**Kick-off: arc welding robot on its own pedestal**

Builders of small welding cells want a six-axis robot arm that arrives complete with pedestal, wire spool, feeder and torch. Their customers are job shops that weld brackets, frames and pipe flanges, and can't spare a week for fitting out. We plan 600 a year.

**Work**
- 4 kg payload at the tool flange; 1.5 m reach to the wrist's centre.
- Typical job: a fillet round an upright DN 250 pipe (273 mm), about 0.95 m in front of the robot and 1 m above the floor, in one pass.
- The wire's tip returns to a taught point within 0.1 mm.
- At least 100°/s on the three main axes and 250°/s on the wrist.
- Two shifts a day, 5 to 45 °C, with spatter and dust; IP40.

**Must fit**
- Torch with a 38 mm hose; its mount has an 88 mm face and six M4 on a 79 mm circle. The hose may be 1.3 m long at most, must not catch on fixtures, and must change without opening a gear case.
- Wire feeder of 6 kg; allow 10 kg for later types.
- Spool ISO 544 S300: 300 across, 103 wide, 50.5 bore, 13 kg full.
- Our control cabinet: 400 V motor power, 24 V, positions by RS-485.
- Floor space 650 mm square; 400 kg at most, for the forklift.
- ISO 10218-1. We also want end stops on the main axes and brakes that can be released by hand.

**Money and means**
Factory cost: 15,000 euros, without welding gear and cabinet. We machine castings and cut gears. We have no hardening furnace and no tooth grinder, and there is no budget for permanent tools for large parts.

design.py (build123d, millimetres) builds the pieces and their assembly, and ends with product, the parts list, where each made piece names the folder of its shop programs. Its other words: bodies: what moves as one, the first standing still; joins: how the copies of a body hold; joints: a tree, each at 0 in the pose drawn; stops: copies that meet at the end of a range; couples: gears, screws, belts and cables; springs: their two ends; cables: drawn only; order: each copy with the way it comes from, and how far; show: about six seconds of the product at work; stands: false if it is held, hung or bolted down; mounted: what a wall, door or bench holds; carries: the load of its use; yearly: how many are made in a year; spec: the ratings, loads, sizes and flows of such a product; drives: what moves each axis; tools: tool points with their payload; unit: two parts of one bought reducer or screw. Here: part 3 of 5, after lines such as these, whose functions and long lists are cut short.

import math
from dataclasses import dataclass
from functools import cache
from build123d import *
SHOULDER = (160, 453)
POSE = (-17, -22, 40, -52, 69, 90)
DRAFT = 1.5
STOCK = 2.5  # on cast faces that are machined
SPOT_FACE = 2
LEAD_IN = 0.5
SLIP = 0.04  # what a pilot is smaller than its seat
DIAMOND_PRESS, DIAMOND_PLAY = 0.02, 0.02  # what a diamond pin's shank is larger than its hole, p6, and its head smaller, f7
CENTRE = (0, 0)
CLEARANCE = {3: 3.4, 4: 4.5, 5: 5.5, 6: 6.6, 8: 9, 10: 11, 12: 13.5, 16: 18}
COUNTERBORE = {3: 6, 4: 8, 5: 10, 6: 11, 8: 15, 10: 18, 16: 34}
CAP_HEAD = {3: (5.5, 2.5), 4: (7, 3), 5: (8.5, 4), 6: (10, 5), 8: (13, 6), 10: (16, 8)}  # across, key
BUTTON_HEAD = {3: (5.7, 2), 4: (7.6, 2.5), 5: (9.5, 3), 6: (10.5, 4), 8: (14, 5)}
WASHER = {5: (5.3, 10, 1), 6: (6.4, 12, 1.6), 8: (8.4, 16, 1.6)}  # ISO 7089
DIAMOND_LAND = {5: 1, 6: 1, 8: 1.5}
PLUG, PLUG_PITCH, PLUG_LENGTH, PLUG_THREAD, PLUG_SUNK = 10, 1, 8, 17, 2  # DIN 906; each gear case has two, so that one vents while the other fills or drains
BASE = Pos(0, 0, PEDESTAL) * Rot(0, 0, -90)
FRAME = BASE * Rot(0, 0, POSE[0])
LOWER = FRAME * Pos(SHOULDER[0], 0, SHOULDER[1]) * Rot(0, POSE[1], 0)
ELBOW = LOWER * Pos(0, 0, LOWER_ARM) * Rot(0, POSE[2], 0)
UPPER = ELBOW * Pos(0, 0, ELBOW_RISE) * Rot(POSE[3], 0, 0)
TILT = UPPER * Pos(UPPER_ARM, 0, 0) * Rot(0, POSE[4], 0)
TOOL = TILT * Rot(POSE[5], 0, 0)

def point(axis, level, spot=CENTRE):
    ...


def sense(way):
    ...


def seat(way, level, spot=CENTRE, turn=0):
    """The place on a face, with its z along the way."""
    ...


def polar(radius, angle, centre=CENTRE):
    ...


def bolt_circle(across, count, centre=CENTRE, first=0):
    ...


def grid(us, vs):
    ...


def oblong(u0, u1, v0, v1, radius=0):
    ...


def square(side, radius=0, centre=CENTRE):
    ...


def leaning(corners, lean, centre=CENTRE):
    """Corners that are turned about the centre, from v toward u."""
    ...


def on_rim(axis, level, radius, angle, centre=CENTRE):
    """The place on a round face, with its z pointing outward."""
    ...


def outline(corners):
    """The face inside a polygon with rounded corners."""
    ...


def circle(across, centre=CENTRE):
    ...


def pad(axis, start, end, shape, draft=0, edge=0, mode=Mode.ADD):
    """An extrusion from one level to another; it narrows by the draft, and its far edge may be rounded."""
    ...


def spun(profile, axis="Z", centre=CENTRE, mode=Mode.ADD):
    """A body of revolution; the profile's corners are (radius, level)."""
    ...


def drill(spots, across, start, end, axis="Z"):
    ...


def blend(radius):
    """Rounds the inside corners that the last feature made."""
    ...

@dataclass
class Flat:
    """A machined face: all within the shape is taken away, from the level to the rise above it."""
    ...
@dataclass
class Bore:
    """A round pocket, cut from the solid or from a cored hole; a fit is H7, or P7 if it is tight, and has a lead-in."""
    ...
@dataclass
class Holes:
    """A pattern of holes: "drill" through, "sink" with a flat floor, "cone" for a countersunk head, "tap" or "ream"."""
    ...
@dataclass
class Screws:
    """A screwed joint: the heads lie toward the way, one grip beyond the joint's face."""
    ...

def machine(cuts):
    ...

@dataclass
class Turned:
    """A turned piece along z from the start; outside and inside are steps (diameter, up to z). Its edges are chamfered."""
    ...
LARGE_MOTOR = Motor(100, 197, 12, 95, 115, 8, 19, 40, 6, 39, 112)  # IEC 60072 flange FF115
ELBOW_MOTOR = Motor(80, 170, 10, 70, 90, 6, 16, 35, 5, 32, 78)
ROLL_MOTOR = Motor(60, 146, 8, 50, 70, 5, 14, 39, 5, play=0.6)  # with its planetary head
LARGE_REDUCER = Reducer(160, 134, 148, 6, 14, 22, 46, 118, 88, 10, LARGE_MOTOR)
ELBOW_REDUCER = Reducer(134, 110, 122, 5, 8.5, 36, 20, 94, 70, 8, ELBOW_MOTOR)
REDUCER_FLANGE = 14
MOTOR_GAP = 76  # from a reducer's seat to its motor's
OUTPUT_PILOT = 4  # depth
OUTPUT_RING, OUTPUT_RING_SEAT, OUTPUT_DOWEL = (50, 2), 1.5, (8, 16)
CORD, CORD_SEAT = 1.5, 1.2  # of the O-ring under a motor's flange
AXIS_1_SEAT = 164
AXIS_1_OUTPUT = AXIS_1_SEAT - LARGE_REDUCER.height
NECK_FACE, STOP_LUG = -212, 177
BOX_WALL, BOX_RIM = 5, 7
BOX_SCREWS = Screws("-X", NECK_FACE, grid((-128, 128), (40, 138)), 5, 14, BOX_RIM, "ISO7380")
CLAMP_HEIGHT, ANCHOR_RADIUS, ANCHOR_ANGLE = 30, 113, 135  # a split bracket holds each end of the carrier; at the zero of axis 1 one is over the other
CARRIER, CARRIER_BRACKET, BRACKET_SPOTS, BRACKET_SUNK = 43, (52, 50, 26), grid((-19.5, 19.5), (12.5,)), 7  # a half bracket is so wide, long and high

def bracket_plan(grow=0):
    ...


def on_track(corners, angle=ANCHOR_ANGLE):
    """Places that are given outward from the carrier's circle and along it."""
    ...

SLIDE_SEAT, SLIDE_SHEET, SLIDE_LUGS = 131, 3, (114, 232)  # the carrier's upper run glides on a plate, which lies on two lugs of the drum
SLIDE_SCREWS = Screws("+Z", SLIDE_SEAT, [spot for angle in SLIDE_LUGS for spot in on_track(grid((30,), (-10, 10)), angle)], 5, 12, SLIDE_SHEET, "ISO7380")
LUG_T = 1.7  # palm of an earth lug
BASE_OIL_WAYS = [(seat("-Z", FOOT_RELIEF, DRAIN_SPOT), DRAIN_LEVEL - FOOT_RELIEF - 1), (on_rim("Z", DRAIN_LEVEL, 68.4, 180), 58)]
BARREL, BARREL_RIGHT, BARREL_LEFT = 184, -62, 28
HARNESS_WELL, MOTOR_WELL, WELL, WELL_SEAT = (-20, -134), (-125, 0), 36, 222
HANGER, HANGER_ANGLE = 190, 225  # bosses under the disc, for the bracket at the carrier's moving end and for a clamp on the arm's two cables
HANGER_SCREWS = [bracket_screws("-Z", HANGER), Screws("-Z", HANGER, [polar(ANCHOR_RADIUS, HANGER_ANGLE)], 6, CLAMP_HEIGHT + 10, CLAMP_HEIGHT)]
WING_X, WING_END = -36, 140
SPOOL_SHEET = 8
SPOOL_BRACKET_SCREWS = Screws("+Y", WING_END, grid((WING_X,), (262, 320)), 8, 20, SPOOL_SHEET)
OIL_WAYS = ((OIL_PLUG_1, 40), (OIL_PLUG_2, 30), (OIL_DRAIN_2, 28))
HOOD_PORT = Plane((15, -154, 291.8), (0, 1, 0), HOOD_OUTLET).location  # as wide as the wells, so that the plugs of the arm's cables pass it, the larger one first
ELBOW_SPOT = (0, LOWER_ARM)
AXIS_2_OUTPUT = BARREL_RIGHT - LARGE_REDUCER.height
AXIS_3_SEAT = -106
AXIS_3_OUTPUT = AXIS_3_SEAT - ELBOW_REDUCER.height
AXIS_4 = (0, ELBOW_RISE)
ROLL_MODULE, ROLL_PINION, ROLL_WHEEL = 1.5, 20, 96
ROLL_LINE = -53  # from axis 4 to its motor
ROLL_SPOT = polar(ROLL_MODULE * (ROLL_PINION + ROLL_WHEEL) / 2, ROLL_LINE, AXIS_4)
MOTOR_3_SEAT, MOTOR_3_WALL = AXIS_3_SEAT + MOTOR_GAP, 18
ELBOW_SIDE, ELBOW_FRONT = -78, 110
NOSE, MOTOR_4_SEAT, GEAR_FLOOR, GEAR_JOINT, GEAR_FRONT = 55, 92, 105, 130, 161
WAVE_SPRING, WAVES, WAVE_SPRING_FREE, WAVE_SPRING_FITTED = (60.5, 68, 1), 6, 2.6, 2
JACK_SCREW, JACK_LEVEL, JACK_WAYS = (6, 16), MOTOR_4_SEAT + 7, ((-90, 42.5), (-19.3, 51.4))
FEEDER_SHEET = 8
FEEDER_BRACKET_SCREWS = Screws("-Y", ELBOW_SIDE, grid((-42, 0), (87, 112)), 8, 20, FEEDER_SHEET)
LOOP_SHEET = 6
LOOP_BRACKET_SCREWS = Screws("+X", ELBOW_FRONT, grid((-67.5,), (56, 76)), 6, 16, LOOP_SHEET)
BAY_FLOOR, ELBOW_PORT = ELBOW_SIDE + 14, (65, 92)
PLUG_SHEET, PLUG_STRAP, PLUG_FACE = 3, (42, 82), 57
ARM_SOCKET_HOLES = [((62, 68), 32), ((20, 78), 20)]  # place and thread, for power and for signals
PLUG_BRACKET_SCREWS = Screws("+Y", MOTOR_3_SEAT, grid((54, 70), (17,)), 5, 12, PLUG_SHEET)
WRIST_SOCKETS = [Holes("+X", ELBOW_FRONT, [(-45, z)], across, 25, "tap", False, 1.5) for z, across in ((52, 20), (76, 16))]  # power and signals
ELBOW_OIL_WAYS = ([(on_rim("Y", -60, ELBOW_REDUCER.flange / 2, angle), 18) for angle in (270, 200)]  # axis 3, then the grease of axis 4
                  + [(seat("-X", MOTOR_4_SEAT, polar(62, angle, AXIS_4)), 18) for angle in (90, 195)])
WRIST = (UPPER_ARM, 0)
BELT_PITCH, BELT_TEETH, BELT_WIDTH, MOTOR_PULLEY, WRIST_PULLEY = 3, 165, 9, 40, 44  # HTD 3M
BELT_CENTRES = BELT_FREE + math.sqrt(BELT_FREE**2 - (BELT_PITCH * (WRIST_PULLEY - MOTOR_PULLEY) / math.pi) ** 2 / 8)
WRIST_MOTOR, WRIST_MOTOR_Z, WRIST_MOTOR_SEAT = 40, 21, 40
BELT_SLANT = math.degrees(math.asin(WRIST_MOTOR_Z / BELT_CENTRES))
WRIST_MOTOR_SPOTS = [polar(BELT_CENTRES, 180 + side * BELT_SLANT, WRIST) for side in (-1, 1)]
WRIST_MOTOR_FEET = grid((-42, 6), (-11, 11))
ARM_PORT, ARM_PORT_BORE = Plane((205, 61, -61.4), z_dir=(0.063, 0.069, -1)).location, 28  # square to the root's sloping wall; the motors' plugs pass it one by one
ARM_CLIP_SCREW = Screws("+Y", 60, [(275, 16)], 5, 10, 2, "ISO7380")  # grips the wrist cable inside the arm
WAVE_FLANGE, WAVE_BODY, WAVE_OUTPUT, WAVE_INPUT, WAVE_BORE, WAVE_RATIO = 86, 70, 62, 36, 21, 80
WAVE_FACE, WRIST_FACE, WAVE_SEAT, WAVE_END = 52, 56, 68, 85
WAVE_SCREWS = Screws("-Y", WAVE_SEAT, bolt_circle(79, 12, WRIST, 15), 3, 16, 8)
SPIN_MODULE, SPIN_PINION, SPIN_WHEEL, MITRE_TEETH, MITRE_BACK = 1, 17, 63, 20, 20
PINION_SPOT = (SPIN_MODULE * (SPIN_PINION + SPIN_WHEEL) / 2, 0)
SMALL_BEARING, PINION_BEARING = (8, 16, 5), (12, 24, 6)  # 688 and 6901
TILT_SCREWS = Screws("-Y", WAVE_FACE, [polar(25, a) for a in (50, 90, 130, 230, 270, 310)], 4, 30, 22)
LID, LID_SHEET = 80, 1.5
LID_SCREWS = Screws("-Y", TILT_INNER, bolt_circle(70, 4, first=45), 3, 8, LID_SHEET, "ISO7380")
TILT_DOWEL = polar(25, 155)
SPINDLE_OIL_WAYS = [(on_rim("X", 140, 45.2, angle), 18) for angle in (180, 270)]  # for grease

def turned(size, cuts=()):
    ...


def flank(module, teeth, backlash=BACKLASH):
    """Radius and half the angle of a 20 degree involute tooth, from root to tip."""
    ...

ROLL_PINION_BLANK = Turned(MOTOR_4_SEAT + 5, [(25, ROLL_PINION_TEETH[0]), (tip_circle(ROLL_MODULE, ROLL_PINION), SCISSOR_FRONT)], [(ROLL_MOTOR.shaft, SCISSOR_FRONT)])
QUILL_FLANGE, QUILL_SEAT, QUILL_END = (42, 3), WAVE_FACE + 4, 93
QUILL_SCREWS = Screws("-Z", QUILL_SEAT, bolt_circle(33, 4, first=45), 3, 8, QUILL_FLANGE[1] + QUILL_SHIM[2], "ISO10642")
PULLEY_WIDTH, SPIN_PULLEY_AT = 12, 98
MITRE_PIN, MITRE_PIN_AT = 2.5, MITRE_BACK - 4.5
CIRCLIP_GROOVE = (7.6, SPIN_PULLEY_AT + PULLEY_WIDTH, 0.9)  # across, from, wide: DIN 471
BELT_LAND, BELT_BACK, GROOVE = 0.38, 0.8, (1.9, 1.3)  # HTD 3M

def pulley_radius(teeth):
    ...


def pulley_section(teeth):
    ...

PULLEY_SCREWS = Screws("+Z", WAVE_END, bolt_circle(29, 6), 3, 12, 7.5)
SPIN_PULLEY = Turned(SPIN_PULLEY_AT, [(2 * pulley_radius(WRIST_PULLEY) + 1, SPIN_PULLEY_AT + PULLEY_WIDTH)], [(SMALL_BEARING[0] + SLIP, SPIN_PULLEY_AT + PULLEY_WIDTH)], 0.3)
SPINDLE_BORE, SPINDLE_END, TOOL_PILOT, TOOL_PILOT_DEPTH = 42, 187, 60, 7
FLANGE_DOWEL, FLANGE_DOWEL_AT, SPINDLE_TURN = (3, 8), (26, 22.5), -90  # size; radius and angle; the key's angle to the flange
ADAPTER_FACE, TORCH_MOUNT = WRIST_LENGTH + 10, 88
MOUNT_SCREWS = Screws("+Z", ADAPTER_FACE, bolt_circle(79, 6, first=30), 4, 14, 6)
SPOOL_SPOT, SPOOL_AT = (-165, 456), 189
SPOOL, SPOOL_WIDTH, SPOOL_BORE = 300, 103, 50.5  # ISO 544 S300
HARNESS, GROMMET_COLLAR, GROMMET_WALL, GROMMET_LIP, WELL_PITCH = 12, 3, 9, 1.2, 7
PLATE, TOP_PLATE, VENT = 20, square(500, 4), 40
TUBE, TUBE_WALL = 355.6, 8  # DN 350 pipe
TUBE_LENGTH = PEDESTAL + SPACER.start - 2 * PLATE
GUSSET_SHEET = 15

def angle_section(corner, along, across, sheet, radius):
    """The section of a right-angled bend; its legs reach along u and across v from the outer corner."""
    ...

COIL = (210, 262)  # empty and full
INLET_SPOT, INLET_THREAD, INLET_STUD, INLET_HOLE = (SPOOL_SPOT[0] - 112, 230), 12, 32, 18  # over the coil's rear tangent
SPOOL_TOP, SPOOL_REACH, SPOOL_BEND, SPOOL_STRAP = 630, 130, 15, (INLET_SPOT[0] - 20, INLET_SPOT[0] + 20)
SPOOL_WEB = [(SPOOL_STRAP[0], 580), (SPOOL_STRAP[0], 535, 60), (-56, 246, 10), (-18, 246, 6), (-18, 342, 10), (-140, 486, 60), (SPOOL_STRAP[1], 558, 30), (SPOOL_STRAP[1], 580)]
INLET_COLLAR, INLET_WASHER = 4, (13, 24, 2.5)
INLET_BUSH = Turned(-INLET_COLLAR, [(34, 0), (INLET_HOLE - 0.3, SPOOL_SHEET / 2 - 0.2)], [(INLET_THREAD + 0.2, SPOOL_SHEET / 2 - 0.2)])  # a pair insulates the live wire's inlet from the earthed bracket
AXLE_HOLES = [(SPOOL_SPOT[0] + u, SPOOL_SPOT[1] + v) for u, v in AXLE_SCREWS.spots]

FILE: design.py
def make_spool_bracket():
    with BuildPart() as bracket:
        pad("Y", WING_END, WING_END + SPOOL_SHEET, SPOOL_WEB)
        pad("X", *SPOOL_STRAP, angle_section((WING_END, SPOOL_TOP), SPOOL_REACH, SPOOL_WEB[0][1] - SPOOL_TOP, SPOOL_SHEET, SPOOL_BEND))
        drill(SPOOL_BRACKET_SCREWS.spots + AXLE_HOLES, CLEARANCE[8], WING_END, WING_END + SPOOL_SHEET, "Y")
        drill([INLET_SPOT], INLET_HOLE, SPOOL_TOP - SPOOL_SHEET, SPOOL_TOP)
    return bracket.part


def make_inlet_bush():
    return turned(INLET_BUSH)


PLUG_FOOT, PLUG_WEB, PLUG_TOP = 9, 30, 94
PLUG_FLAG = [(PLUG_STRAP[0], 62), (PLUG_STRAP[0], PLUG_TOP), (4, PLUG_TOP, 5), (4, 62, 5)]  # carries the socket for signals
PLUG_CORNER = [(PLUG_STRAP[1] - 6, PLUG_FOOT), (PLUG_STRAP[1], PLUG_FOOT), (PLUG_STRAP[1], PLUG_FOOT + 12)]  # cut off to clear the cover


def make_plug_bracket():
    t = PLUG_SHEET
    with BuildPart() as bracket:
        pad("X", *PLUG_STRAP, angle_section((MOTOR_3_SEAT, PLUG_WEB + t), -MOTOR_3_SEAT, PLUG_FOOT - PLUG_WEB - t, t, t))
        pad("X", *PLUG_STRAP, angle_section((PLUG_FACE + t, PLUG_WEB), -PLUG_FACE - t, PLUG_TOP - PLUG_WEB, t, t))
        pad("Y", PLUG_FACE, PLUG_FACE + t, PLUG_FLAG)
        pad("Y", MOTOR_3_SEAT, MOTOR_3_SEAT + t, PLUG_CORNER, mode=Mode.SUBTRACT)
        for spot, across in ARM_SOCKET_HOLES:
            drill([spot], across + SOCKET_PLAY, PLUG_FACE, PLUG_FACE + t, "Y")
        machine([PLUG_BRACKET_SCREWS.clear()])
    return bracket.part


FEEDER_BACK, FEEDER_FRONT, FEEDER_FLOOR, FEEDER_SHELF, FEEDER_BEND = -380, -150, 140, 116, 15
FEEDER_WEB = [(FEEDER_BACK, 116), (FEEDER_BACK, 90, 6), (-160, 73, 60), (14, 73, 6), (14, 126, 6), (-56, 126, 40), (FEEDER_FRONT, 110, 4), (FEEDER_FRONT, 116)]
FEEDER_SCREWS = Screws("-Z", FEEDER_FLOOR, grid((-350, -180), (-45, 12)), 6, 20, FEEDER_SHEET + WASHER[6][2])
FEEDER_SLIDE = 12  # each way, to set the slack of the torch hose with the wrist straight
FEEDER_SLOTS = [SlotCenterToCenter(2 * FEEDER_SLIDE, CLEARANCE[FEEDER_SCREWS.size]).face().moved(Location(spot)) for spot in FEEDER_SCREWS.spots]


def make_feeder_bracket():
    outside = ELBOW_SIDE - FEEDER_SHEET
    with BuildPart() as bracket:
        pad("Y", outside, ELBOW_SIDE, FEEDER_WEB)
        pad("X", FEEDER_BACK, FEEDER_FRONT, angle_section((outside, FEEDER_FLOOR), FEEDER_SHELF, FEEDER_WEB[0][1] - FEEDER_FLOOR, FEEDER_SHEET, FEEDER_BEND))
        machine([FEEDER_BRACKET_SCREWS.clear()])
        for slot in FEEDER_SLOTS:
            pad("Z", FEEDER_FLOOR - FEEDER_SHEET, FEEDER_FLOOR, slot, mode=Mode.SUBTRACT)
    return bracket.part


LOOP_FLOOR, LOOP_REACH, LOOP_RISE, LOOP_STRAP, LOOP_BEND = 30, 100, 56, (-77, -58), 10
CLIP_SCREW = Screws("+Z", LOOP_FLOOR + LOOP_SHEET, [(202, -67.5)], 5, 8, 2, "ISO7380")


def make_loop_bracket():
    with BuildPart() as bracket:
        pad("Y", *LOOP_STRAP, angle_section((ELBOW_FRONT, LOOP_FLOOR), LOOP_REACH, LOOP_RISE, LOOP_SHEET, LOOP_BEND))
        machine([LOOP_BRACKET_SCREWS.clear(), CLIP_SCREW.tapped(LOOP_SHEET)])
    return bracket.part


def make_tilt_lid():
    with BuildPart() as lid:
        pad("Z", 0, LID_SHEET, circle(LID))
        drill(LID_SCREWS.spots, CLEARANCE[3], 0, LID_SHEET)
    return lid.part


SLIDE, SLIDE_ENDS, RAMP = (90, 150), (106, 240), (30, 3, 17)  # its radii and angles; each end is bent down: angle, radius and length
SLIDE_HOLES = [(spot, CLEARANCE[SLIDE_SCREWS.size]) for spot in SLIDE_SCREWS.spots] + [(spot, 12) for spot in on_track(BRACKET_SPOTS[1:], 174)]
SLIDE_NOTCH = circle(14, on_track(BRACKET_SPOTS[:1], 174)[0])  # with the last hole it lets a key reach the screws of the frame's bracket from the neck


def slide_plan():
    with BuildSketch() as plan:
        Circle(SLIDE[1])
        Circle(SLIDE[0], mode=Mode.SUBTRACT)
        add(outline([CENTRE, *(polar(2 * SLIDE[1], angle) for angle in (SLIDE_ENDS[0], sum(SLIDE_ENDS) / 2, SLIDE_ENDS[1]))]), mode=Mode.INTERSECT)
        add(SLIDE_NOTCH, mode=Mode.SUBTRACT)
    return plan.face()


def make_carrier_slide():
    (angle, radius, length), t, plan = RAMP, SLIDE_SHEET, slide_plan()
    knees = [(1 + r * math.tan(math.radians(angle / 2)), r - radius, r) for r in (radius, radius + t)]
    tips = [polar(length, -angle, polar(r, 90 - angle, (1, -radius))) for r in (radius, radius + t)]
    with BuildPart() as slide:
        pad("Z", 0, t, plan)
        for side, end in zip((-1, 1), SLIDE_ENDS):
            add(Rot(0, 0, end) * pad("X", *SLIDE, [(side * c[0], *c[1:]) for c in ((0, 0), knees[0], *tips, knees[1], (0, t))], mode=Mode.PRIVATE))
        for spot, across in SLIDE_HOLES:
            drill([spot], across, 0, t)
    return slide.part


BOX_BACK, BOX_PLAN, BOX_FLANGE = -272, (115, 14, 164), oblong(-137, 137, 8, 170, 6)  # half its width, bottom and top
BOARD, BOARD_SHEET, BOARD_SPOT, BOARD_HOLES = (120, 100), 1.6, (-20, 102), grid((-55, 55), (-46, 0, 46))
BOARD_PLUGS = {"Controller": (-53, 22), "Battery": (-53, -22), "Resolvers 1-2": (52, 23), "Resolvers 3-6": (52, -23)}
BATTERY_SPOT, BATTERY_HEIGHT, BOX_BOSS = (-94, 104), 34, (8, 7)  # a boss is so wide and high
BOARD_SCREWS = Screws("+X", BOX_BACK + BOX_WALL + BOX_BOSS[1], [(BOARD_SPOT[0] + u, BOARD_SPOT[1] + v) for u, v in BOARD_HOLES], 3, 6, BOARD_SHEET)
BATTERY_SCREWS = Screws("+X", BOARD_SCREWS.face, [(BATTERY_SPOT[0], BATTERY_SPOT[1] + v) for v in (-33, 33)], 3, 6, 2)
SOCKETS = {"Power socket": ((75, 56), 40), "Signal socket": ((75, 112), 25)}  # place and thread
BUTTON, BUTTON_SPOTS = 16, [(-92 + 26 * k, 37) for k in range(6)]  # one for the brake of each axis
SIGN, SIGN_SPOT = (130, 36, 0.5), (-27, 73)  # above the buttons: wide, high, thick
SOCKET_PLAY = 0.4
BOX_EARTH = Screws("-X", BOX_BACK + BOX_WALL + LUG_T, [(90, 144)], 5, 14, BOX_WALL + LUG_T, "ISO7380")  # on a spot kept free of paint
PANEL_HOLES = [*SOCKETS.values(), *((spot, BUTTON) for spot in BUTTON_SPOTS)]
BOX_THREADS = [BOARD_SCREWS.tapped(), BATTERY_SCREWS.tapped()]
BOX_SEATS = [Flat("-X", BOX_SCREWS.head, oblong(*sorted((side * 122, side * 139)), 6, 172)) for side in (-1, 1)]
BOX_CUTS = [
    Flat("+X", NECK_FACE, oblong(-200, 200, -60, 240)),
    Holes("+X", BOARD_SCREWS.face + STOCK, BOARD_SCREWS.spots + BATTERY_SCREWS.spots, 12, STOCK, "sink"),
    Holes("+X", BOX_BACK + BOX_WALL + SPOT_FACE, BOX_EARTH.spots, 16, SPOT_FACE, "sink"),
    BOX_SCREWS.clear(SPOT_FACE),
    Flat("-X", BOX_BACK, oblong(-200, 200, -60, 240)),
    *[Bore("-X", BOX_BACK, spot, thread + SOCKET_PLAY, BOX_WALL + 1, fit=False) for spot, thread in PANEL_HOLES],
    BOX_EARTH.clear_from_head(),
]


def box_plan(inset):
    half, bottom, top = BOX_PLAN
    return oblong(inset - half, half - inset, bottom + inset, top - inset, 11 - inset)


@cache
def box_skin():
    with BuildPart() as skin:
        pad("X", NECK_FACE + STOCK, BOX_SCREWS.head - SPOT_FACE, BOX_FLANGE, 2, 1)
        pad("X", NECK_FACE, BOX_BACK - STOCK, box_plan(0), DRAFT, 9)
        blend(2)
    return skin.part


@cache
def box_room():
    floor = BOX_BACK + BOX_WALL
    with BuildPart() as room:
        pad("X", NECK_FACE + STOCK + 2, floor, box_plan(BOX_WALL), DRAFT, 3)
        for spot in BOARD_SCREWS.spots + BATTERY_SCREWS.spots:
            pad("X", BOARD_SCREWS.face + STOCK, floor, circle(BOX_BOSS[0] - 1, spot), -8, mode=Mode.SUBTRACT)
        pad("X", floor, floor + SPOT_FACE, circle(14, BOX_EARTH.spots[0]), 8, mode=Mode.SUBTRACT)
    return room.part


def make_connector_box():
    with BuildPart() as box:
        add(box_skin())
        add(box_room(), mode=Mode.SUBTRACT)
        machine(BOX_CUTS + BOX_THREADS + BOX_SEATS)
    return box.part


def make_measurement_board():
    with BuildPart() as board:
        pad("Z", 0, BOARD_SHEET, oblong(-BOARD[0] / 2, BOARD[0] / 2, -BOARD[1] / 2, BOARD[1] / 2))
        drill(BOARD_HOLES, 3.2, 0, BOARD_SHEET)
    return board.part


def make_release_sign():
    wide, high, thick = SIGN
    with BuildPart() as sign:
        pad("Z", 0, thick, oblong(-wide / 2, wide / 2, -high / 2, high / 2, 3))
    return sign.part


# ---------------------------------------------------------------- bought: standard parts

def hexagon(flats):
    return bolt_circle(flats / math.cos(math.pi / 6), 6)


@cache
def make_screw(standard, size, length):
    r = size / 2
    shank = [(0, -length), (r - 0.1 * size, -length), (r, 0.1 * size - length)]
    with BuildPart() as screw:
        if standard == "ISO4762":
            across, key = CAP_HEAD[size]
            spun(shank + [(r, 0), (across / 2, 0), (across / 2, 0.9 * size), (across / 2 - 0.1 * size, size), (0, size)])
            pad("Z", size, 0.45 * size, hexagon(key), mode=Mode.SUBTRACT)
        elif standard == "ISO7380":
            across, key = BUTTON_HEAD[size]
            spun(shank + [(r, 0), (across / 2, 0), (across / 2, 0.1 * size), (0.38 * across, 0.42 * size, 0.5 * size), (0.21 * across, 0.55 * size), (0, 0.55 * size)])
            pad("Z", 0.55 * size, 0.15 * size, hexagon(key), mode=Mode.SUBTRACT)
        elif standard == "ISO10642":
            spun(shank + [(r, -0.62 * size), (1.12 * size, 0), (0, 0)])
            pad("Z", 0, -0.4 * size, hexagon(0.6 * size), mode=Mode.SUBTRACT)
        elif standard == "ISO4026":
            spun(shank + [(r, 0), (0, 0)])
            pad("Z", 0, -0.4 * size, hexagon(r), mode=Mode.SUBTRACT)
        else:
            pad("Z", 0, 0.625 * size, hexagon(1.5 * size))
            spun([(0, 0), (size, 0), (size, 0.48 * size), (0.75 * size, 0.625 * size), (0, 0.625 * size)], mode=Mode.INTERSECT)
            spun(shank + [(r, 0), (0, 0)])
    return screw.part


@cache
def make_ring(bore, across, width, edge=0.0):
    return turned(Turned(0, [(across, width)], [(bore, width)] if bore else (), edge))


def make_outer_ring(bore, across, width):
    return make_ring(bore + (across - bore) * 0.36, across, width, 0.3)


def make_inner_ring(bore, across, width):
    return make_ring(bore, bore + (across - bore) * 0.32, width)


@cache
def make_ball_race(bore, across, width, outer):
    """A ring of a large ball bearing; the balls stay with the outer one."""
    middle, section = (bore + across) / 4, (across - bore) / 2
    ball = 0.29 * section
    with BuildPart() as race:
        add(make_ring(across - 0.64 * section, across, width, 0.3) if outer else make_ring(bore, bore + 0.64 * section, width, 0.3))
        with Locations((0, 0, width / 2)):
            if outer:
                with PolarLocations(middle, int(middle / ball * 2)):
                    Sphere(ball, rotation=(0, 0, 90))
            else:
                Torus(middle, ball + 0.06, mode=Mode.SUBTRACT)
    return race.part


@cache
def make_shaft_seal(bore, across, width):
    r, rim = bore / 2, across / 2
    wall = (rim - r) / 4
    with BuildPart() as seal:
        spun([(r + wall / 2, 0), (rim, 0), (rim, width), (rim - wall, width), (rim - wall, width / 4), (r + 1.5 * wall, width / 4), (r + wall, 0.85 * width), (r, 0.85 * width), (r, 0.6 * width)])
    return seal.part


def make_sealing_cap():
    r = SMALL_BEARING[1] / 2 + 0.05
    with BuildPart() as cap:
        spun([(r - 1, 0), (r, 0), (r, 4, 1.5), (0, 4), (0, 3), (r - 1, 3, 0.5)])
    return cap.part


def make_o_ring(bore, cord=CORD):
    with BuildPart() as ring:
        Torus((bore + cord) / 2, cord / 2)
    return ring.part


def make_wave_spring():
    (bore, across, thick), steps = WAVE_SPRING, 8 * WAVES
    levels = [(WAVE_SPRING_FREE - thick) / 2 * math.cos(2 * math.pi * WAVES * k / steps) for k in range(steps + 1)]
    sections = [Rot(0, 0, 360 * k / steps) * (Plane.XZ * outline(oblong(bore / 2, across / 2, z - thick / 2, z + thick / 2))) for k, z in enumerate(levels)]
    with BuildPart() as spring:
        for half in (sections[:steps // 2 + 1], sections[steps // 2:]):
            loft(half)
    return spring.part


def make_circlip():
    with BuildPart() as clip:
        pad("Z", 0, 0.8, circle(10, (0, 0.3)))
        pad("Z", 0, 0.8, oblong(-3.3, 3.3, -6.8, -2, 1))
        drill([CENTRE], CIRCLIP_GROOVE[0], 0, 0.8)
        drill(grid((-2.1, 2.1), (-5.4,)), 1.2, 0, 0.8)
        pad("Z", 0, 0.8, oblong(-0.9, 0.9, -8, 0), mode=Mode.SUBTRACT)
    return clip.part


@cache
def make_mitre_pin():
    with BuildPart() as pin:
        spun(Turned(-12, [(MITRE_PIN, 0)], [(MITRE_PIN - 1, 0)], 0.15).profile())
        pad("Z", -12, 0, oblong(-0.15, 0.15, -2, 0), mode=Mode.SUBTRACT)
    return pin.part


@cache
def make_diamond_pin(across, length, shank):
    """It clocks a joint that a pilot or a round dowel locates; its head is relieved along x, which points at that one."""
    r, head, land = (across + DIAMOND_PRESS) / 2, (across - DIAMOND_PLAY) / 2, DIAMOND_LAND[across] / 2
    with BuildPart() as pin:
        spun([(0, shank), (head, shank), (head, length - LEAD_IN), (head - LEAD_IN, length), (0, length)])
        pad("Z", shank, length, [(head - land, 0), (land, head), (-land, head), (land - head, 0), (-land, -head), (land, -head)], mode=Mode.INTERSECT)
        spun([(0, 0), (r - LEAD_IN, 0), (r, LEAD_IN), (r, shank), (0, shank)])
    return pin.part


def make_key(across, width, depth, start, end):
    with BuildPart() as key:
        pad("X", across / 2 - depth, across / 2 - depth + width, oblong(-width / 2, width / 2, start, end, width / 2))
    return key.part


# ---------------------------------------------------------------- bought: motors and gearing

def motor_section(m, side):
    """A motor's square, hollowed at the corners for the driver."""
    with BuildSketch() as section:
        RectangleRounded(side, side, side / 8)
        with Locations(bolt_circle(m.circle, 4, first=45)):
            Circle(CAP_HEAD[m.screw][0] / 2 + 1, mode=Mode.SUBTRACT)
        with PolarLocations(m.circle / 2 + 15, 4, 45):
            Rectangle(30, 40, mode=Mode.SUBTRACT)
    return section.face()


def motor_body(m, length):
    pad("Z", 0, -m.flange, square(m.side, m.side / 10))
    spun(Turned(0, [(m.pilot - SLIP, 3)]).profile())
    drill(bolt_circle(m.circle, 4, first=45), CLEARANCE[m.screw], 0, -m.flange)
    pad("Z", -m.flange, -length, motor_section(m, m.side))
    with BuildSketch(Plane.XY.offset(-m.flange - 4)) as grooves:  # cooling ribs
        with PolarLocations(m.side / 2, 4):
            with GridLocations(1, m.side / 18, 1, 7):
                Rectangle(4, m.side / 40)
    extrude(grooves.sketch, amount=m.flange + 12 - length, mode=Mode.SUBTRACT)


def motor_levels(m):
    """Where the stator begins and ends, and where the brake begins and ends."""
    back = m.cap - m.length + 8
    return -m.flange - 4, back + 36, back + 30, back


def tie_spots(m):
    return [spot for lean in range(0, 360, 90) for spot in leaning([(0.485 * m.side, 0.25 * m.side)], lean) if m is LARGE_MOTOR]


@cache
def make_motor_housing(m):
    front, _, _, back = motor_levels(m)
    with BuildPart() as housing:
        motor_body(m, m.length - m.cap)
        drill([CENTRE], 0.86 * m.side, front, back)
        drill([CENTRE], m.shaft + 1.1, 3, -m.length)
        for spot in tie_spots(m):  # flutes in front of the cap's screws
            drill([spot], 8, -m.flange, -m.length)
    return housing.part


@cache
def make_motor_stator(m):
    front, back, _, _ = motor_levels(m)
    return turned(Turned(back, [(0.76 * m.side, back + 12), (0.86 * m.side, front - 12), (0.76 * m.side, front)], [(0.52 * m.side, front)], 1))


@cache
def make_motor_brake(m):
    _, _, front, back = motor_levels(m)
    return turned(Turned(back, [(0.86 * m.side, front - 11), (0.66 * m.side, front - 5), (0.8 * m.side, front)], [(m.shaft + 1.2, front)]))


@cache
def make_motor_resolver(m):
    back = m.cap - m.length
    return turned(Turned(back - 18, [(52, back)], [(m.shaft + 1.6, back)]))


# The phases have plugs of their own, apart from brakes and resolvers. A plug's thread, length and cable, for power and for signals
MOTOR_PLUGS = ((12, 40, 8), (12, 40, 6))  # M12: coding S of IEC 61076-2-111, and coding A of IEC 61076-2-101
WRIST_PLUGS = ((17, 50, 8), (12, 40, 8))  # M17, and M12 with coding A
ARM_PLUGS = ((28, 60, HARNESS), (18, 50, HARNESS))
SOCKET_NOSE, SOCKET_PITCH = 20, 22


def motor_sockets(place):
    return [place * Pos(side * SOCKET_PITCH / 2, 0) for side in (-1, 1)]


def socket_noses(place):
    for socket, (thread, _, _) in zip(motor_sockets(place), MOTOR_PLUGS):
        add(socket * spun(Turned(-1, [(thread, SOCKET_NOSE)], [(thread - 2, SOCKET_NOSE)], 0.2).profile(), mode=Mode.PRIVATE))


def terminal_face(m):
    """Where a motor's two sockets stand, in its own frame."""
    return seat("+Z", m.cap - m.length + 38, ((m.side / 2 + m.terminal) / 2, 0), 90)


@cache
def make_motor_cap(m):
    back, face, half, side = m.cap - m.length, terminal_face(m).position.Z, 0.3 * m.side, m.side + 8 * (m is LARGE_MOTOR)
    with BuildPart() as cap:
        for grow, start, end in ((-0.8, back, 1 - m.length), (0, back, back - 5), (0, 4 - m.length, -m.length)):  # shell, foot and lid
            pad("Z", start, end, motor_section(m, side + 2 * grow))
            pad("Z", start, end, oblong(0, m.terminal + grow, -half - grow, half + grow, 9 + grow))
        pad("Z", back, face - 4, oblong(m.side / 2 + 4, m.terminal - 4, 4 - half, half - 4, 0.14 * m.side))
        pad("Z", face - 4, face, oblong(m.side / 2 + 3, m.terminal - 3, 3 - half, half - 3, 6), edge=1)  # plate of the sockets
        for spot in grid((m.side / 2 + 7, m.terminal - 7), (8 - half, half - 8)):
            pad("Z", face, face + 2, circle(5, spot), edge=0.8)
        socket_noses(terminal_face(m))
        drill([CENTRE], 0.76 * m.side, back, 4 - m.length)
        for spot in grid((-0.36 * m.side, m.terminal - 8), (8 - half, half - 8)):
            pad("Z", -m.length, -m.length - 2.5, circle(8, spot), edge=1)  # heads of the lid's screws
        for spot in tie_spots(m):
            pad("Z", back, back + 5, circle(7, spot), edge=0.6)  # heads of the cap's screws
    return cap.part


def shaft_key(m, start):
    pad("X", 0, m.shaft / 2 + 0.4 * m.key, oblong(-m.key / 2, m.key / 2, start, m.shaft_length - 3, m.key / 2))


@cache
def make_motor_rotor(m):
    front, back, _, _ = motor_levels(m)
    with BuildPart() as rotor:
        spun(Turned(m.cap - m.length - 18, [(m.shaft + 1, back + 12), (0.5 * m.side, front - 12), (m.shaft + 8, front - 0.2), (m.shaft + 1, 3), (m.shaft, m.shaft_length)]).profile())
        shaft_key(m, 9)
    return rotor.part


ROLL_MOTOR_SOCKETS, WRIST_MOTOR_SOCKETS = seat("+X", 12, (40, -116), 90), seat("-X", -76, (0, 51))

def make_roll_motor():
    m = ROLL_MOTOR
    with BuildPart() as motor:
        motor_body(m, m.length)
        pad("Z", 9 - m.length, 51 - m.length, oblong(-12, 12, 0, m.side / 2 + 19, 3))
        socket_noses(ROLL_MOTOR_SOCKETS)
        spun(Turned(0, [(m.pilot - SLIP, 11)], [(30, 11)]).profile())
        spun([(0, -30), (11, -30), (11, -20), (8.55, -20), (8.55, 3), (0, 3)], mode=Mode.SUBTRACT)
    return motor.part


ROLL_SHAFT_THREAD = Holes("+Z", ROLL_MOTOR.shaft_length, [CENTRE], 6, 13, "tap")


def make_roll_motor_shaft():
    m = ROLL_MOTOR
    with BuildPart() as shaft:
        spun(Turned(-29.8, [(21.8, -20.2), (17, ROLL_PINION_BLANK.start - MOTOR_4_SEAT), (m.shaft, m.shaft_length)], edge=0.3).profile())
        shaft_key(m, 9)
        machine([ROLL_SHAFT_THREAD])
    return shaft.part


WRIST_MOTOR_LENGTH = 158
WRIST_MOTOR_THREADS = Holes("-Z", 0, WRIST_MOTOR_FEET, 4, 10, "tap")


@cache
def make_wrist_motor():
    half = WRIST_MOTOR / 2
    with BuildPart() as motor:
        pad("Z", 0, WRIST_MOTOR, oblong(-50, half, -half, half, 5))  # right-angle head
        pad("Z", WRIST_MOTOR, WRIST_MOTOR + 2, circle(26))
        pad("X", -50, -WRIST_MOTOR_LENGTH, square(WRIST_MOTOR - 2, 6, (0, half + 1)), edge=2)
        pad("Z", WRIST_MOTOR, WRIST_MOTOR + 20, oblong(-76, -56, -half, half, 2), edge=1.5)
        socket_noses(WRIST_MOTOR_SOCKETS)
        spun([(0, 22), (7, 22), (7, 30), (4.05, 30), (4.05, 43), (0, 43)], mode=Mode.SUBTRACT)
        machine([WRIST_MOTOR_THREADS])
    return motor.part


SHAFT_FLAT, PULLEY_HUB, SET_SCREW_AT = 3.5, 20, PULLEY_WIDTH + 3.5


@cache
def make_wrist_motor_shaft():
    with BuildPart() as shaft:
        spun(Turned(22.2, [(13.8, 29.8), (8, 69)], edge=0.3).profile())
        pad("Z", 46, 69, oblong(SHAFT_FLAT, 5, -4, 4), mode=Mode.SUBTRACT)
    return shaft.part


@cache
def make_motor_pulley():
    with BuildPart() as pulley:
        pad("Z", 1, PULLEY_WIDTH - 1, pulley_section(MOTOR_PULLEY))
        for z in (0, PULLEY_WIDTH - 1):
            pad("Z", z, z + 1, circle(42))
        pad("Z", PULLEY_WIDTH, PULLEY_WIDTH + 7, circle(PULLEY_HUB))
        drill([CENTRE], 8, 0, PULLEY_WIDTH + 7)
        drill([(0, SET_SCREW_AT)], 4, 0, PULLEY_HUB, "X")
    return pulley.part


@cache
def make_belt():
    large, small = pulley_radius(WRIST_PULLEY), pulley_radius(MOTOR_PULLEY)
    wrap = math.degrees(math.acos((large - small) / BELT_CENTRES))
    with BuildPart() as belt:
        with BuildSketch():
            for grow, mode in ((BELT_LAND + BELT_BACK, Mode.ADD), (0, Mode.SUBTRACT)):
                near = [polar(large + grow, a) for a in (wrap, 180, -wrap)]
                far = [polar(small + grow, a, (BELT_CENTRES, 0)) for a in (-wrap, 0, wrap)]
                with BuildLine():
                    ThreePointArc(*near)
                    Line(near[2], far[0])
                    ThreePointArc(*far)
                    Line(far[2], near[0])
                make_face(mode=mode)
            with Locations([polar(run, side * (wrap - 90), polar(large - 0.3, side * wrap)) for side in (-1, 1) for run in range(9, 177, BELT_PITCH)]):
                Circle(0.85)
        extrude(amount=BELT_WIDTH / 2, both=True)
    return belt.part


@cache
def make_mitre_gear():
    """Straight teeth toward the origin, where the two axes meet."""
    cone = SPIN_MODULE * MITRE_TEETH / math.sqrt(2)
    virtual = MITRE_TEETH * math.sqrt(2)
    rows = [((r - cone) / math.sqrt(2), math.degrees(half) * math.sqrt(2)) for r, half in flank(SPIN_MODULE, virtual)[::2]]
    pitch, (root, _), (tip, _), toe = SPIN_MODULE * MITRE_TEETH / 2, rows[0], rows[-1], 0.68
    rows.append((tip + 0.3, rows[-1][1]))
    with BuildPart() as gear:
        spun([(4, toe * (pitch - root)), (toe * (pitch + root), toe * (pitch - root)), (toe * (pitch + tip), toe * (pitch - tip)), (pitch + tip, pitch - tip),
              (pitch + root - 0.4, pitch - root + 0.4), (7, pitch - root + 0.4), (7, MITRE_BACK - 0.5), (5.25, MITRE_BACK - 0.5), (5.25, MITRE_BACK), (4, MITRE_BACK)])
        side = [Vector(pitch + up, (pitch + up) * math.tan(math.radians(180 / MITRE_TEETH - half)), pitch - up) for up, half in rows]
        heel = side + [Vector(p.X, -p.Y, p.Z) for p in reversed(side)]
        gap = Solid.make_loft([Wire.make_polygon([p * f for p in heel]) for f in (toe - 0.05, 1.1)], ruled=True)
        add([Rot(0, 0, 360 * (k + 0.5) / MITRE_TEETH) * gap for k in range(MITRE_TEETH)], mode=Mode.SUBTRACT)
        drill([(0, MITRE_PIN_AT)], MITRE_PIN, -8, 8, "X")
    return gear.part


def carrier_profile(g, play):
    """The output carrier of a cycloidal reducer; the waist is where the case's two bearings and pins run."""
    r = g.output / 2 + play
    return [(r, 2 - g.spigot - 20 * play), (r, 10 - g.spigot + play), (r - 4, 10 - g.spigot + play), (r - 4, g.height - 18 - play), (r, g.height - 18 - play), (r, g.height - LEAD_IN), (r - LEAD_IN, g.height)]


@cache
def make_reducer_case(g):
    r, top = g.body / 2 - SLIP / 2, g.height - OUTPUT_PILOT - 1
    neck = [(r + 1, REDUCER_FLANGE), (r + 1, top - 14), (r, top - 14), (r, top - 12), (r + 1, top - 12), (r + 1, top - 4), (r - 3, top - 4), (r - 3, top)] if top > 30 else [(r, REDUCER_FLANGE)]
    with BuildPart() as case:
        spun([(0, -g.spigot), (r - 1, -g.spigot), (r, 1 - g.spigot), (r, -8), (r - 1.6, -8), (r - 1.6, -5.2), (r, -5.2), (r, 0), (g.flange / 2, 0), (g.flange / 2, REDUCER_FLANGE), *neck, (0, neck[-1][1])])
        spun([(0, -g.spigot), *carrier_profile(g, 0.1), (0, g.height)], mode=Mode.SUBTRACT)
        screws = g.case_screws("+Z", 0, CENTRE, 0)
        machine([screws.clear()])
        if g.grip < REDUCER_FLANGE:
            drill(screws.spots, CAP_HEAD[g.screw][0] + 1, g.grip, REDUCER_FLANGE)
    return case.part


def output_threads(g):
    return Holes("+Z", g.height, bolt_circle(g.output_circle, 8, first=22.5), g.output_screw, 2 * g.output_screw, "tap")


@cache
def make_reducer_output(g):
    with BuildPart() as output:
        spun([(9.1, 2 - g.spigot), *carrier_profile(g, 0), (17.1, g.height), (17.1, g.height - 3), (9.1, g.height - 3), (9.1, g.height - 5.8), (13.1, g.height - 5.8), (13.1, g.height - 16.2), (9.1, g.height - 16.2)])
        machine([output_threads(g), Holes("+Z", g.height, [g.dowel_spot()], OUTPUT_DOWEL[0], OUTPUT_DOWEL[1] / 2 + 1, "ream")])
    return output.part


@cache
def make_reducer_input(g):
    m = g.motor
    socket = m.shaft_length + 1 - MOTOR_GAP
    with BuildPart() as gear:
        spun(Turned(6 - MOTOR_GAP, [(m.shaft + 13, socket + 4), (18, g.height - 16), (26, g.height - 6)]).profile())
        drill([CENTRE], m.shaft, -MOTOR_GAP, socket)
        pad("Z", -MOTOR_GAP, socket, oblong(0, m.shaft / 2 + 0.47 * m.key, -m.key / 2, m.key / 2), mode=Mode.SUBTRACT)
    return gear.part


@cache
def make_reducer_o_ring(g):
    with BuildPart() as ring:
        with Locations((0, 0, -6.6)):
            Torus(g.body / 2 - 0.6, 1)
    return ring.part


def make_wave_case():
    with BuildPart() as case:
        spun(Turned(WAVE_FACE + 3, [(WAVE_BODY, WAVE_SCREWS.head), (WAVE_FLANGE, WAVE_SEAT), (WAVE_BODY - SLIP, WAVE_END - 4)],
                    [(WAVE_OUTPUT + 0.2, WAVE_FACE + 8.9), (WAVE_OUTPUT + 3.2, WAVE_FACE + 13.1), (26.2, WAVE_END - 8.2), (WAVE_INPUT + 0.2, WAVE_END - 4)]).profile())
        drill(bolt_circle(79, 12, first=15), CLEARANCE[3], WAVE_SCREWS.head, WAVE_SEAT)
    return case.part


WAVE_OUTPUT_CUTS = [Holes("-Z", WAVE_FACE, TILT_SCREWS.spots, 4, 10, "tap"), QUILL_SCREWS.tapped(), Holes("-Z", WAVE_FACE, [(TILT_DOWEL[0], -TILT_DOWEL[1])], 4, 5, "ream")]


def make_wave_output():
    return turned(Turned(WAVE_FACE, [(WAVE_OUTPUT - SLIP, WAVE_FACE + 9), (WAVE_OUTPUT + 3, WAVE_FACE + 13)], [(QUILL_FLANGE[0], QUILL_SEAT), (26.2, WAVE_FACE + 13)]), WAVE_OUTPUT_CUTS)


def make_wave_input():
    return turned(Turned(WAVE_FACE + 5, [(26, WAVE_END - 8), (WAVE_INPUT - SLIP, WAVE_END)], [(WAVE_BORE, WAVE_END)]), [PULLEY_SCREWS.tapped()])


# ---------------------------------------------------------------- bought: welding gear and fittings

BOOT_FROM, BOOT_TO, HOLDER_END, NECK, NECK_STRAIGHT, NECK_BEND, NECK_ANGLE, NOZZLE = 256, 310, 364, 18, 96, 80, 36, 76
NECK_CENTRE = (HOLDER_END + NECK_STRAIGHT, -NECK_BEND)
NOZZLE_PLACE = Plane(point("Y", 0, polar(NECK_BEND, 90 - NECK_ANGLE, NECK_CENTRE)), z_dir=point("Y", 0, polar(1, -NECK_ANGLE))).location


def make_torch_mount():
    with BuildPart() as mount:
        spun(Turned(ADAPTER_FACE, [(TORCH_MOUNT, BOOT_FROM - 8), (TORCH_MOUNT - 4, BOOT_FROM)], [(SPINDLE_BORE, BOOT_FROM - 12), (30, BOOT_FROM)], 1).profile())
        for z in (ADAPTER_FACE + 9, BOOT_FROM - 14):  # seams of its shell
            spun(oblong(TORCH_MOUNT / 2 - 0.8, TORCH_MOUNT, z, z + 1), mode=Mode.SUBTRACT)
        machine([MOUNT_SCREWS.clear()])
        with BuildSketch(Plane.XY.offset(MOUNT_SCREWS.head)):
            with PolarLocations(TORCH_MOUNT / 2, 6, 30):
                SlotOverall(18, 9)
        extrude(amount=BOOT_FROM, mode=Mode.SUBTRACT)
    return mount.part


def make_torch_boot():
    folds = [c for k, r in enumerate((37, 37, 34, 30)) for c in ((r - 6, BOOT_FROM + 13.5 * k), (r, BOOT_FROM + 13.5 * k + 2, 3), (r, BOOT_FROM + 13.5 * k + 11, 3))]
    with BuildPart() as boot:
        spun([(15, BOOT_FROM), *folds, (21, BOOT_TO), (15, BOOT_TO)])
    return boot.part


def make_torch_holder():
    body = Turned(BOOT_FROM - 12, [(30, BOOT_TO), (42, BOOT_TO + 14), (38, HOLDER_END - 18), (26, HOLDER_END - 12), (32, HOLDER_END)], [(10, HOLDER_END - 20), (NECK, HOLDER_END)], 1.5)
    with BuildPart() as holder:
        spun(body.profile())
        with BuildSketch(Plane.XY.offset(BOOT_TO + 14)):  # spanner flats
            with PolarLocations(19, 6):
                Rectangle(4, 20)
        extrude(amount=HOLDER_END - BOOT_TO - 30, mode=Mode.SUBTRACT)
    return holder.part


def make_torch_neck():
    with BuildPart() as neck:
        with BuildLine(Plane.XZ):
            Line((HOLDER_END - 20, 0), (NECK_CENTRE[0], 0))
            CenterArc(NECK_CENTRE, NECK_BEND, 90, -NECK_ANGLE)
        with BuildSketch(Plane.YZ.offset(HOLDER_END - 20)):
            Circle(NECK / 2)
            Circle(4, mode=Mode.SUBTRACT)
        sweep()
    return neck.part


def make_gas_nozzle():
    with BuildPart() as nozzle:
        spun([(4, 0), (12.5, 0, 1), (12.5, 14), (11.5, 15), (11.5, NOZZLE - 22), (9, NOZZLE), (7.5, NOZZLE), (9.5, NOZZLE - 22), (9.5, 20), (4, 20)])
    return nozzle.part


def make_contact_tip():
    with BuildPart() as tip:
        spun([(2.5, 8), (4, 8), (4, NOZZLE - 8), (2.5, NOZZLE - 1), (0.65, NOZZLE - 1), (0.65, 36), (2.5, 36)])
        drill([(0, 28)], 3, -5, 5, "X")  # gas ports
    return tip.part


FEEDER_RIGHT, FEEDER_SEAM, FEEDER_LEFT, FEEDER_SILL, FEEDER_TOP = -132, -32, 38, 232, 346
FEEDER_HINGE, HINGE_SPOT = (-340, -310, -220, -190), (FEEDER_LEFT + 4, FEEDER_SILL)
BUNDLE, BUNDLE_SPOT, BUNDLE_SOCKET = 46, (-56, 200), FEEDER_BACK - 16  # the bundle enters the back, inboard of the lower arm


def hinge_leaf(ends, reach):
    pad("X", *ends, circle(7, HINGE_SPOT))
    pad("X", *ends, oblong(FEEDER_LEFT - 1, FEEDER_LEFT + 2, FEEDER_SILL, FEEDER_SILL + reach))


def feeder_shell():
    pad("X", FEEDER_BACK, FEEDER_FRONT, [(FEEDER_RIGHT, FEEDER_FLOOR, 6), (FEEDER_LEFT, FEEDER_FLOOR, 6), (FEEDER_LEFT, 324, 14), (18, FEEDER_TOP, 12), (-104, FEEDER_TOP, 14), (FEEDER_RIGHT, 310, 20)], edge=5)


def make_wire_feeder():
    with BuildPart() as feeder:
        feeder_shell()
        pad("X", FEEDER_BACK + 8, FEEDER_FRONT + 1, oblong(FEEDER_SEAM, 50, FEEDER_SILL, 360), mode=Mode.SUBTRACT)
        for spot in grid((-290, -245), (254, 290)):
            pad("Y", FEEDER_SEAM, FEEDER_SEAM + 36, circle(35, spot), edge=2)  # drive rolls
        pad("X", FEEDER_FRONT, FEEDER_FRONT + 40, circle(54, AXIS_4), edge=3)  # socket of the torch hose
        pad("X", FEEDER_BACK, FEEDER_BACK - 24, circle(24, AXIS_4), edge=2)  # wire inlet
        pad("X", FEEDER_BACK, BUNDLE_SOCKET, circle(BUNDLE + 8, BUNDLE_SPOT), edge=2)
        pad("X", FEEDER_BACK - 1, -270, oblong(FEEDER_RIGHT - 1, -96, FEEDER_FLOOR - 1, 176), mode=Mode.SUBTRACT)  # the case steps in behind its motor
        pad("Z", FEEDER_TOP, FEEDER_TOP + 14, oblong(-215, -170, FEEDER_SEAM - 14, FEEDER_SEAM + 14, 4), edge=3)  # latch
        pad("X", *FEEDER_HINGE[::3], circle(3, HINGE_SPOT))
        for ends in (FEEDER_HINGE[:2], FEEDER_HINGE[2:]):
            hinge_leaf(ends, -12)
        pad("Z", FEEDER_FLOOR, FEEDER_FLOOR - 26, circle(24, (-168, -116)), edge=3)  # signal plug
        pad("X", FEEDER_FRONT - 2, FEEDER_FRONT + 1, [(FEEDER_RIGHT - 1, 218), (-72, 231), (-72, 255), (FEEDER_RIGHT - 1, 233)], mode=Mode.SUBTRACT)  # sunk band across the front
        pad("X", FEEDER_FRONT, FEEDER_FRONT + 2, circle(8, (-107, 150)), edge=1)  # head of a screw of the case
        machine([FEEDER_SCREWS.tapped()])
    return feeder.part


def make_feeder_lid():
    with BuildPart() as lid:
        feeder_shell()
        pad("X", FEEDER_BACK + 8, FEEDER_FRONT + 1, oblong(FEEDER_SEAM, 50, FEEDER_SILL, 360), mode=Mode.INTERSECT)
        pad("X", FEEDER_BACK + 12, FEEDER_FRONT - 4, [(FEEDER_SEAM, FEEDER_SILL), (FEEDER_LEFT - 4, FEEDER_SILL), (FEEDER_LEFT - 4, 320), (15, FEEDER_TOP - 4), (FEEDER_SEAM, FEEDER_TOP - 4)], mode=Mode.SUBTRACT)
        hinge_leaf(FEEDER_HINGE[1:3], 12)
        drill([HINGE_SPOT], 3, *FEEDER_HINGE[1:3], "X")
    return lid.part


def make_spool():
    r, hub = SPOOL / 2, SPOOL_BORE / 2
    with BuildPart() as spool:
        spun([(hub, 0), (r, 0), (r, 4), (105, 5), (105, SPOOL_WIDTH - 5), (r, SPOOL_WIDTH - 4), (r, SPOOL_WIDTH), (100, SPOOL_WIDTH), (100, 60), (38, 60), (38, SPOOL_WIDTH), (hub, SPOOL_WIDTH)])
        with BuildSketch(Plane.XY.offset(60)):
            with PolarLocations(69, 6):
                Rectangle(66, 4)
        extrude(amount=SPOOL_WIDTH - 61)
    return spool.part


def make_wire_coil():
    return turned(Turned(5, [(COIL[1], SPOOL_WIDTH - 5)], [(COIL[0], SPOOL_WIDTH - 5)]))


KNOB_STUD = 25


def make_spool_knob():
    with BuildPart() as knob:
        with BuildSketch(Plane.XY.offset(3)):
            Circle(18)
            with PolarLocations(20, 8):
                Circle(4.5, mode=Mode.SUBTRACT)
        extrude(amount=20)
        spun(Turned(-KNOB_STUD, [(10, 0), (26, 3)]).profile())
    return knob.part


INLET_HEIGHT = 130


def make_conduit_inlet():
    with BuildPart() as inlet:
        spun(Turned(-INLET_STUD, [(INLET_THREAD, 0), (20, INLET_HEIGHT)], [(4, INLET_HEIGHT)], 1).profile())
        pad("Z", 0, 10, hexagon(22))
        drill([CENTRE], 4, 0, 10)
        spun([(0, -INLET_STUD), (4.5, -INLET_STUD), (2, 6 - INLET_STUD, 25), (2, -10), (0, -10)], mode=Mode.SUBTRACT)  # bell mouth
    return inlet.part


CLAMP_PITCH = 11


@cache
def make_cable_clamp():
    with BuildPart() as clamp:
        pad("Z", 0, CLAMP_HEIGHT, oblong(-24, 24, -15, 15, 3), edge=1.5)
        drill(grid((-CLAMP_PITCH, CLAMP_PITCH), (CLAMP_HEIGHT / 2,)), HARNESS, -15, 15, "Y")
        for side in (-1, 1):
            pad("X", side * CLAMP_PITCH, side * 24, oblong(-15, 15, CLAMP_HEIGHT / 2 - 0.5, CLAMP_HEIGHT / 2 + 0.5), mode=Mode.SUBTRACT)
        drill([CENTRE], CLEARANCE[6], 0, CLAMP_HEIGHT)
    return clamp.part


@cache
def make_carrier_bracket():
    """One of two halves: its collar takes the carrier's end link, and its jaw grips two of the four cables."""
    _, long, high = CARRIER_BRACKET
    with BuildPart() as bracket:
        pad("Z", high, 0, bracket_plan(), edge=2.5)
        drill([(0, high)], CARRIER, -long, 0, "Y")
        pad("Y", 0, long, square(2 * HARNESS - 0.6, HARNESS / 2, (0, high)), mode=Mode.SUBTRACT)
        drill(BRACKET_SPOTS, CLEARANCE[6], 0, high)
        drill(BRACKET_SPOTS, COUNTERBORE[6], 0, BRACKET_SUNK)
    return bracket.part


CLIP_EYE = (16, 8)


def make_cable_clip():
    with BuildPart() as clip:
        pad("Z", 0, 2, oblong(-7, 7, -7, CLIP_EYE[0]))
        pad("X", -7, 7, circle(16, CLIP_EYE))
        drill([CLIP_EYE], HARNESS, -7, 7, "X")
        drill([CENTRE], CLEARANCE[5], 0, 2)
    return clip.part


def make_gland():
    with BuildPart() as gland:
        spun([(0, -8), (6, -8), (6, 5.5), (8.4, 5.5), (8.4, 16), (6, 22), (0, 22)])
        pad("Z", 0, 3.5, hexagon(15))
        drill([CENTRE], 5, -8, 22)
    return gland.part


LUG_HOLE = 5.3  # hole in the palm
LUG_B = 8.5  # palm width
LUG_L = 20  # length overall
LUG_TUBE = 4.8  # tube diameter
LUG_INNER = 3.1  # tube bore
LUG_BARREL = 7  # tube length for the crimp
LUG_MOUTH = (LUG_L - LUG_B / 2, 0, LUG_TUBE / 2)


def make_earth_lug():
    end = LUG_L - LUG_B / 2
    with BuildPart() as lug:
        with BuildSketch():
            Circle(LUG_B / 2)
            with Locations((LUG_B / 4, 0)):
                Rectangle(LUG_B / 2 + 0.2, LUG_B)
            Circle(LUG_HOLE / 2, mode=Mode.SUBTRACT)
        extrude(amount=LUG_T)
        with BuildSketch(Plane.YZ.offset(LUG_B / 2)):  # the flat palm opens into the tube
            with Locations((0, LUG_T / 2)):
                RectangleRounded(LUG_B, LUG_T, 0.2 * LUG_T)
        with BuildSketch(Plane.YZ.offset(end - LUG_BARREL)):
            with Locations((0, LUG_TUBE / 2)):
                RectangleRounded(LUG_TUBE, LUG_TUBE, LUG_TUBE / 2 - 0.02)  # as good as round
        loft()
        with BuildSketch(Plane.YZ.offset(end - LUG_BARREL)):
            with Locations((0, LUG_TUBE / 2)):
                Circle(LUG_TUBE / 2)
        extrude(amount=LUG_BARREL)
        with BuildSketch(Plane.YZ.offset(end)):
            with Locations((0, LUG_TUBE / 2)):
                Circle(LUG_INNER / 2)
        extrude(amount=-LUG_BARREL, mode=Mode.SUBTRACT)
        with Locations((end - LUG_BARREL + 1.3, 0, LUG_TUBE)):
            Cylinder(0.8, LUG_TUBE, mode=Mode.SUBTRACT)  # to see that the wire is home
    return lug.part


def make_nut(size, flats, height):
    with BuildPart() as nut:
        pad("Z", 0, height, hexagon(flats))
        drill([CENTRE], size, 0, height)
    return nut.part


@cache
def make_oil_plug():
    with BuildPart() as plug:
        spun(Turned(-PLUG_LENGTH, [(PLUG, 0)]).profile())
        pad("Z", 0, -4, hexagon(5), mode=Mode.SUBTRACT)
    return plug.part


@cache
def make_plug(thread, length, cable):
    return turned(Turned(6, [(thread + 5, SOCKET_NOSE - 2), (thread + 3, length - 6), (thread + 1, length)], [(thread, SOCKET_NOSE), (cable, length)]))


@cache
def make_socket(thread, nose, collar=8):
    return turned(Turned(-16, [(thread, 0), (thread + collar, 4), (nose, SOCKET_NOSE)], [(nose - 4, -8), (2, 8), (nose - 3, SOCKET_NOSE)]))


@cache
def make_push_button(thread):
    with BuildPart() as button:
        spun(Turned(-24, [(thread - 3, -16), (thread, 0), (thread + 5, 10)]).profile())
        drill([CENTRE], thread + 1, 4, 10)
        pad("Z", 4, 7, circle(thread - 3))
    return button.part


def make_panel_nut(thread):
    return make_nut(thread, thread + 6, 4)


def make_battery():
    with BuildPart() as battery:
        pad("Z", 0, 2, oblong(-9, 9, -38, 38, 3))
        pad("Z", 2, BATTERY_HEIGHT, oblong(-9, 9, -27, 27, 3), edge=2.5)
        drill(grid((0,), (-33, 33)), CLEARANCE[3], 0, 2)
    return battery.part


# ---------------------------------------------------------------- places

REDUCER_1 = FRAME * seat("-Z", AXIS_1_SEAT, CENTRE, 180)
REDUCER_2 = FRAME * seat("-Y", BARREL_RIGHT, SHOULDER, -90)
REDUCER_3 = ELBOW * seat("-Y", AXIS_3_SEAT, CENTRE, 180)
LARGE_DRIVES = (REDUCER_1, REDUCER_2)
BEHIND = Pos(0, 0, -MOTOR_GAP)
ROLL_PHASE = ROLL_LINE + 180 + 180 / ROLL_PINION + (ROLL_LINE - POSE[3]) * ROLL_WHEEL / ROLL_PINION
ROLL_DRIVE = ELBOW * seat("+X", 0, ROLL_SPOT, ROLL_PHASE)
ROLL_CASE = ELBOW * seat("+X", MOTOR_4_SEAT, ROLL_SPOT, -90)
ROLL = UPPER * seat("+X", 0)
WAVE = UPPER * seat("+Y", 0, WRIST)
WAVE_OUT = TILT * seat("+Y", 0)
CROSS = TILT * seat("+Y", 0, CENTRE, 180 / MITRE_TEETH)
PINION = TILT * seat("+X", 0, PINION_SPOT)
MITRES = (CROSS * Pos(0, 0, PINION_SPOT[0]), PINION)
FLANGE = TOOL * seat("+X", 0)
SPIN = TOOL * seat("+X", 0, CENTRE, SPINDLE_TURN)
WRIST_DRIVES = [UPPER * seat("+Y", WRIST_MOTOR_SEAT, spot) for spot in WRIST_MOTOR_SPOTS]
MOTOR_PULLEYS = (UPPER * seat("+Y", WAVE_END, WRIST_MOTOR_SPOTS[0]), UPPER * seat("-Y", SPIN_PULLEY.end, WRIST_MOTOR_SPOTS[1]))
BELTS = [UPPER * seat("-Y", y + PULLEY_WIDTH / 2, WRIST, 180 + side * BELT_SLANT) for y, side in ((WAVE_END, -1), (SPIN_PULLEY_AT, 1))]
SPOOL_AXIS = FRAME * seat("+Y", 0, SPOOL_SPOT)
PANEL = {name: BASE * seat("-X", BOX_BACK, spot) for name, (spot, _) in SOCKETS.items()}
GUSSETS = [Rot(0, 0, a) * seat(way, -sense(way) * GUSSET_SHEET / 2, (TUBE / 2, z)) for way, z in (("-Y", PLATE), ("+Y", PLATE + TUBE_LENGTH)) for a in range(0, 360, 90)]
BUTTONS = [BASE * seat("-X", BOX_BACK, spot, 30) for spot in BUTTON_SPOTS]
PLUGS = [link * place for link, ways in ((FRAME, OIL_WAYS), (ELBOW, ELBOW_OIL_WAYS), (TILT, SPINDLE_OIL_WAYS), (BASE, BASE_OIL_WAYS)) for place, _ in ways]
OUTPUTS = [(BASE * seat("+Z", AXIS_1_OUTPUT), LARGE_REDUCER), (LOWER * seat("+Y", AXIS_2_OUTPUT), LARGE_REDUCER), (LOWER * seat("+Y", AXIS_3_OUTPUT, ELBOW_SPOT), ELBOW_REDUCER)]
GROMMETS = [place * seat("-Z", GROMMET_COLLAR) for place in (FRAME * HOOD_PORT, UPPER * ARM_PORT)]

WELLS = [FRAME * seat("-Z", WELL_SEAT + GROMMET_COLLAR, MOTOR_WELL, 105), FRAME * seat("-Z", WELL_SEAT + GROMMET_COLLAR, HARNESS_WELL, 90), ELBOW * seat("+Y", ELBOW_SIDE - GROMMET_COLLAR, ELBOW_PORT, 60)]
ARM_SOCKETS = [ELBOW * seat("-Y", PLUG_FACE, spot, 30) for spot, _ in ARM_SOCKET_HOLES]
LOOP_SOCKETS = [ELBOW * seat("+X", ELBOW_FRONT, hole.spots[0]) for hole in WRIST_SOCKETS]
MOTOR_SOCKETS = [motor_sockets(place) for place in (*(p * BEHIND * terminal_face(LARGE_MOTOR) for p in LARGE_DRIVES), REDUCER_3 * BEHIND * terminal_face(ELBOW_MOTOR),
                                                    ROLL_CASE * ROLL_MOTOR_SOCKETS, *(p * WRIST_MOTOR_SOCKETS for p in WRIST_DRIVES))]
CLIPS = (ELBOW * seat("+Z", CLIP_SCREW.face, CLIP_SCREW.spots[0]), UPPER * seat("+Y", ARM_CLIP_SCREW.face, ARM_CLIP_SCREW.spots[0]))
JACKS = [ELBOW * on_rim("X", JACK_LEVEL, (ROLL_MOTOR.pilot - SLIP) / 2 + JACK_SCREW[1], angle, ROLL_SPOT) for angle, _ in JACK_WAYS]
INLET = FRAME * seat("+Z", SPOOL_TOP + INLET_COLLAR, INLET_SPOT)
INLET_UNDER = FRAME * seat("-Z", SPOOL_TOP - SPOOL_SHEET - INLET_COLLAR, INLET_SPOT)
HANGER_CLAMP = FRAME * seat("-Z", HANGER, HANGER_SCREWS[1].spots[0], -HANGER_ANGLE)
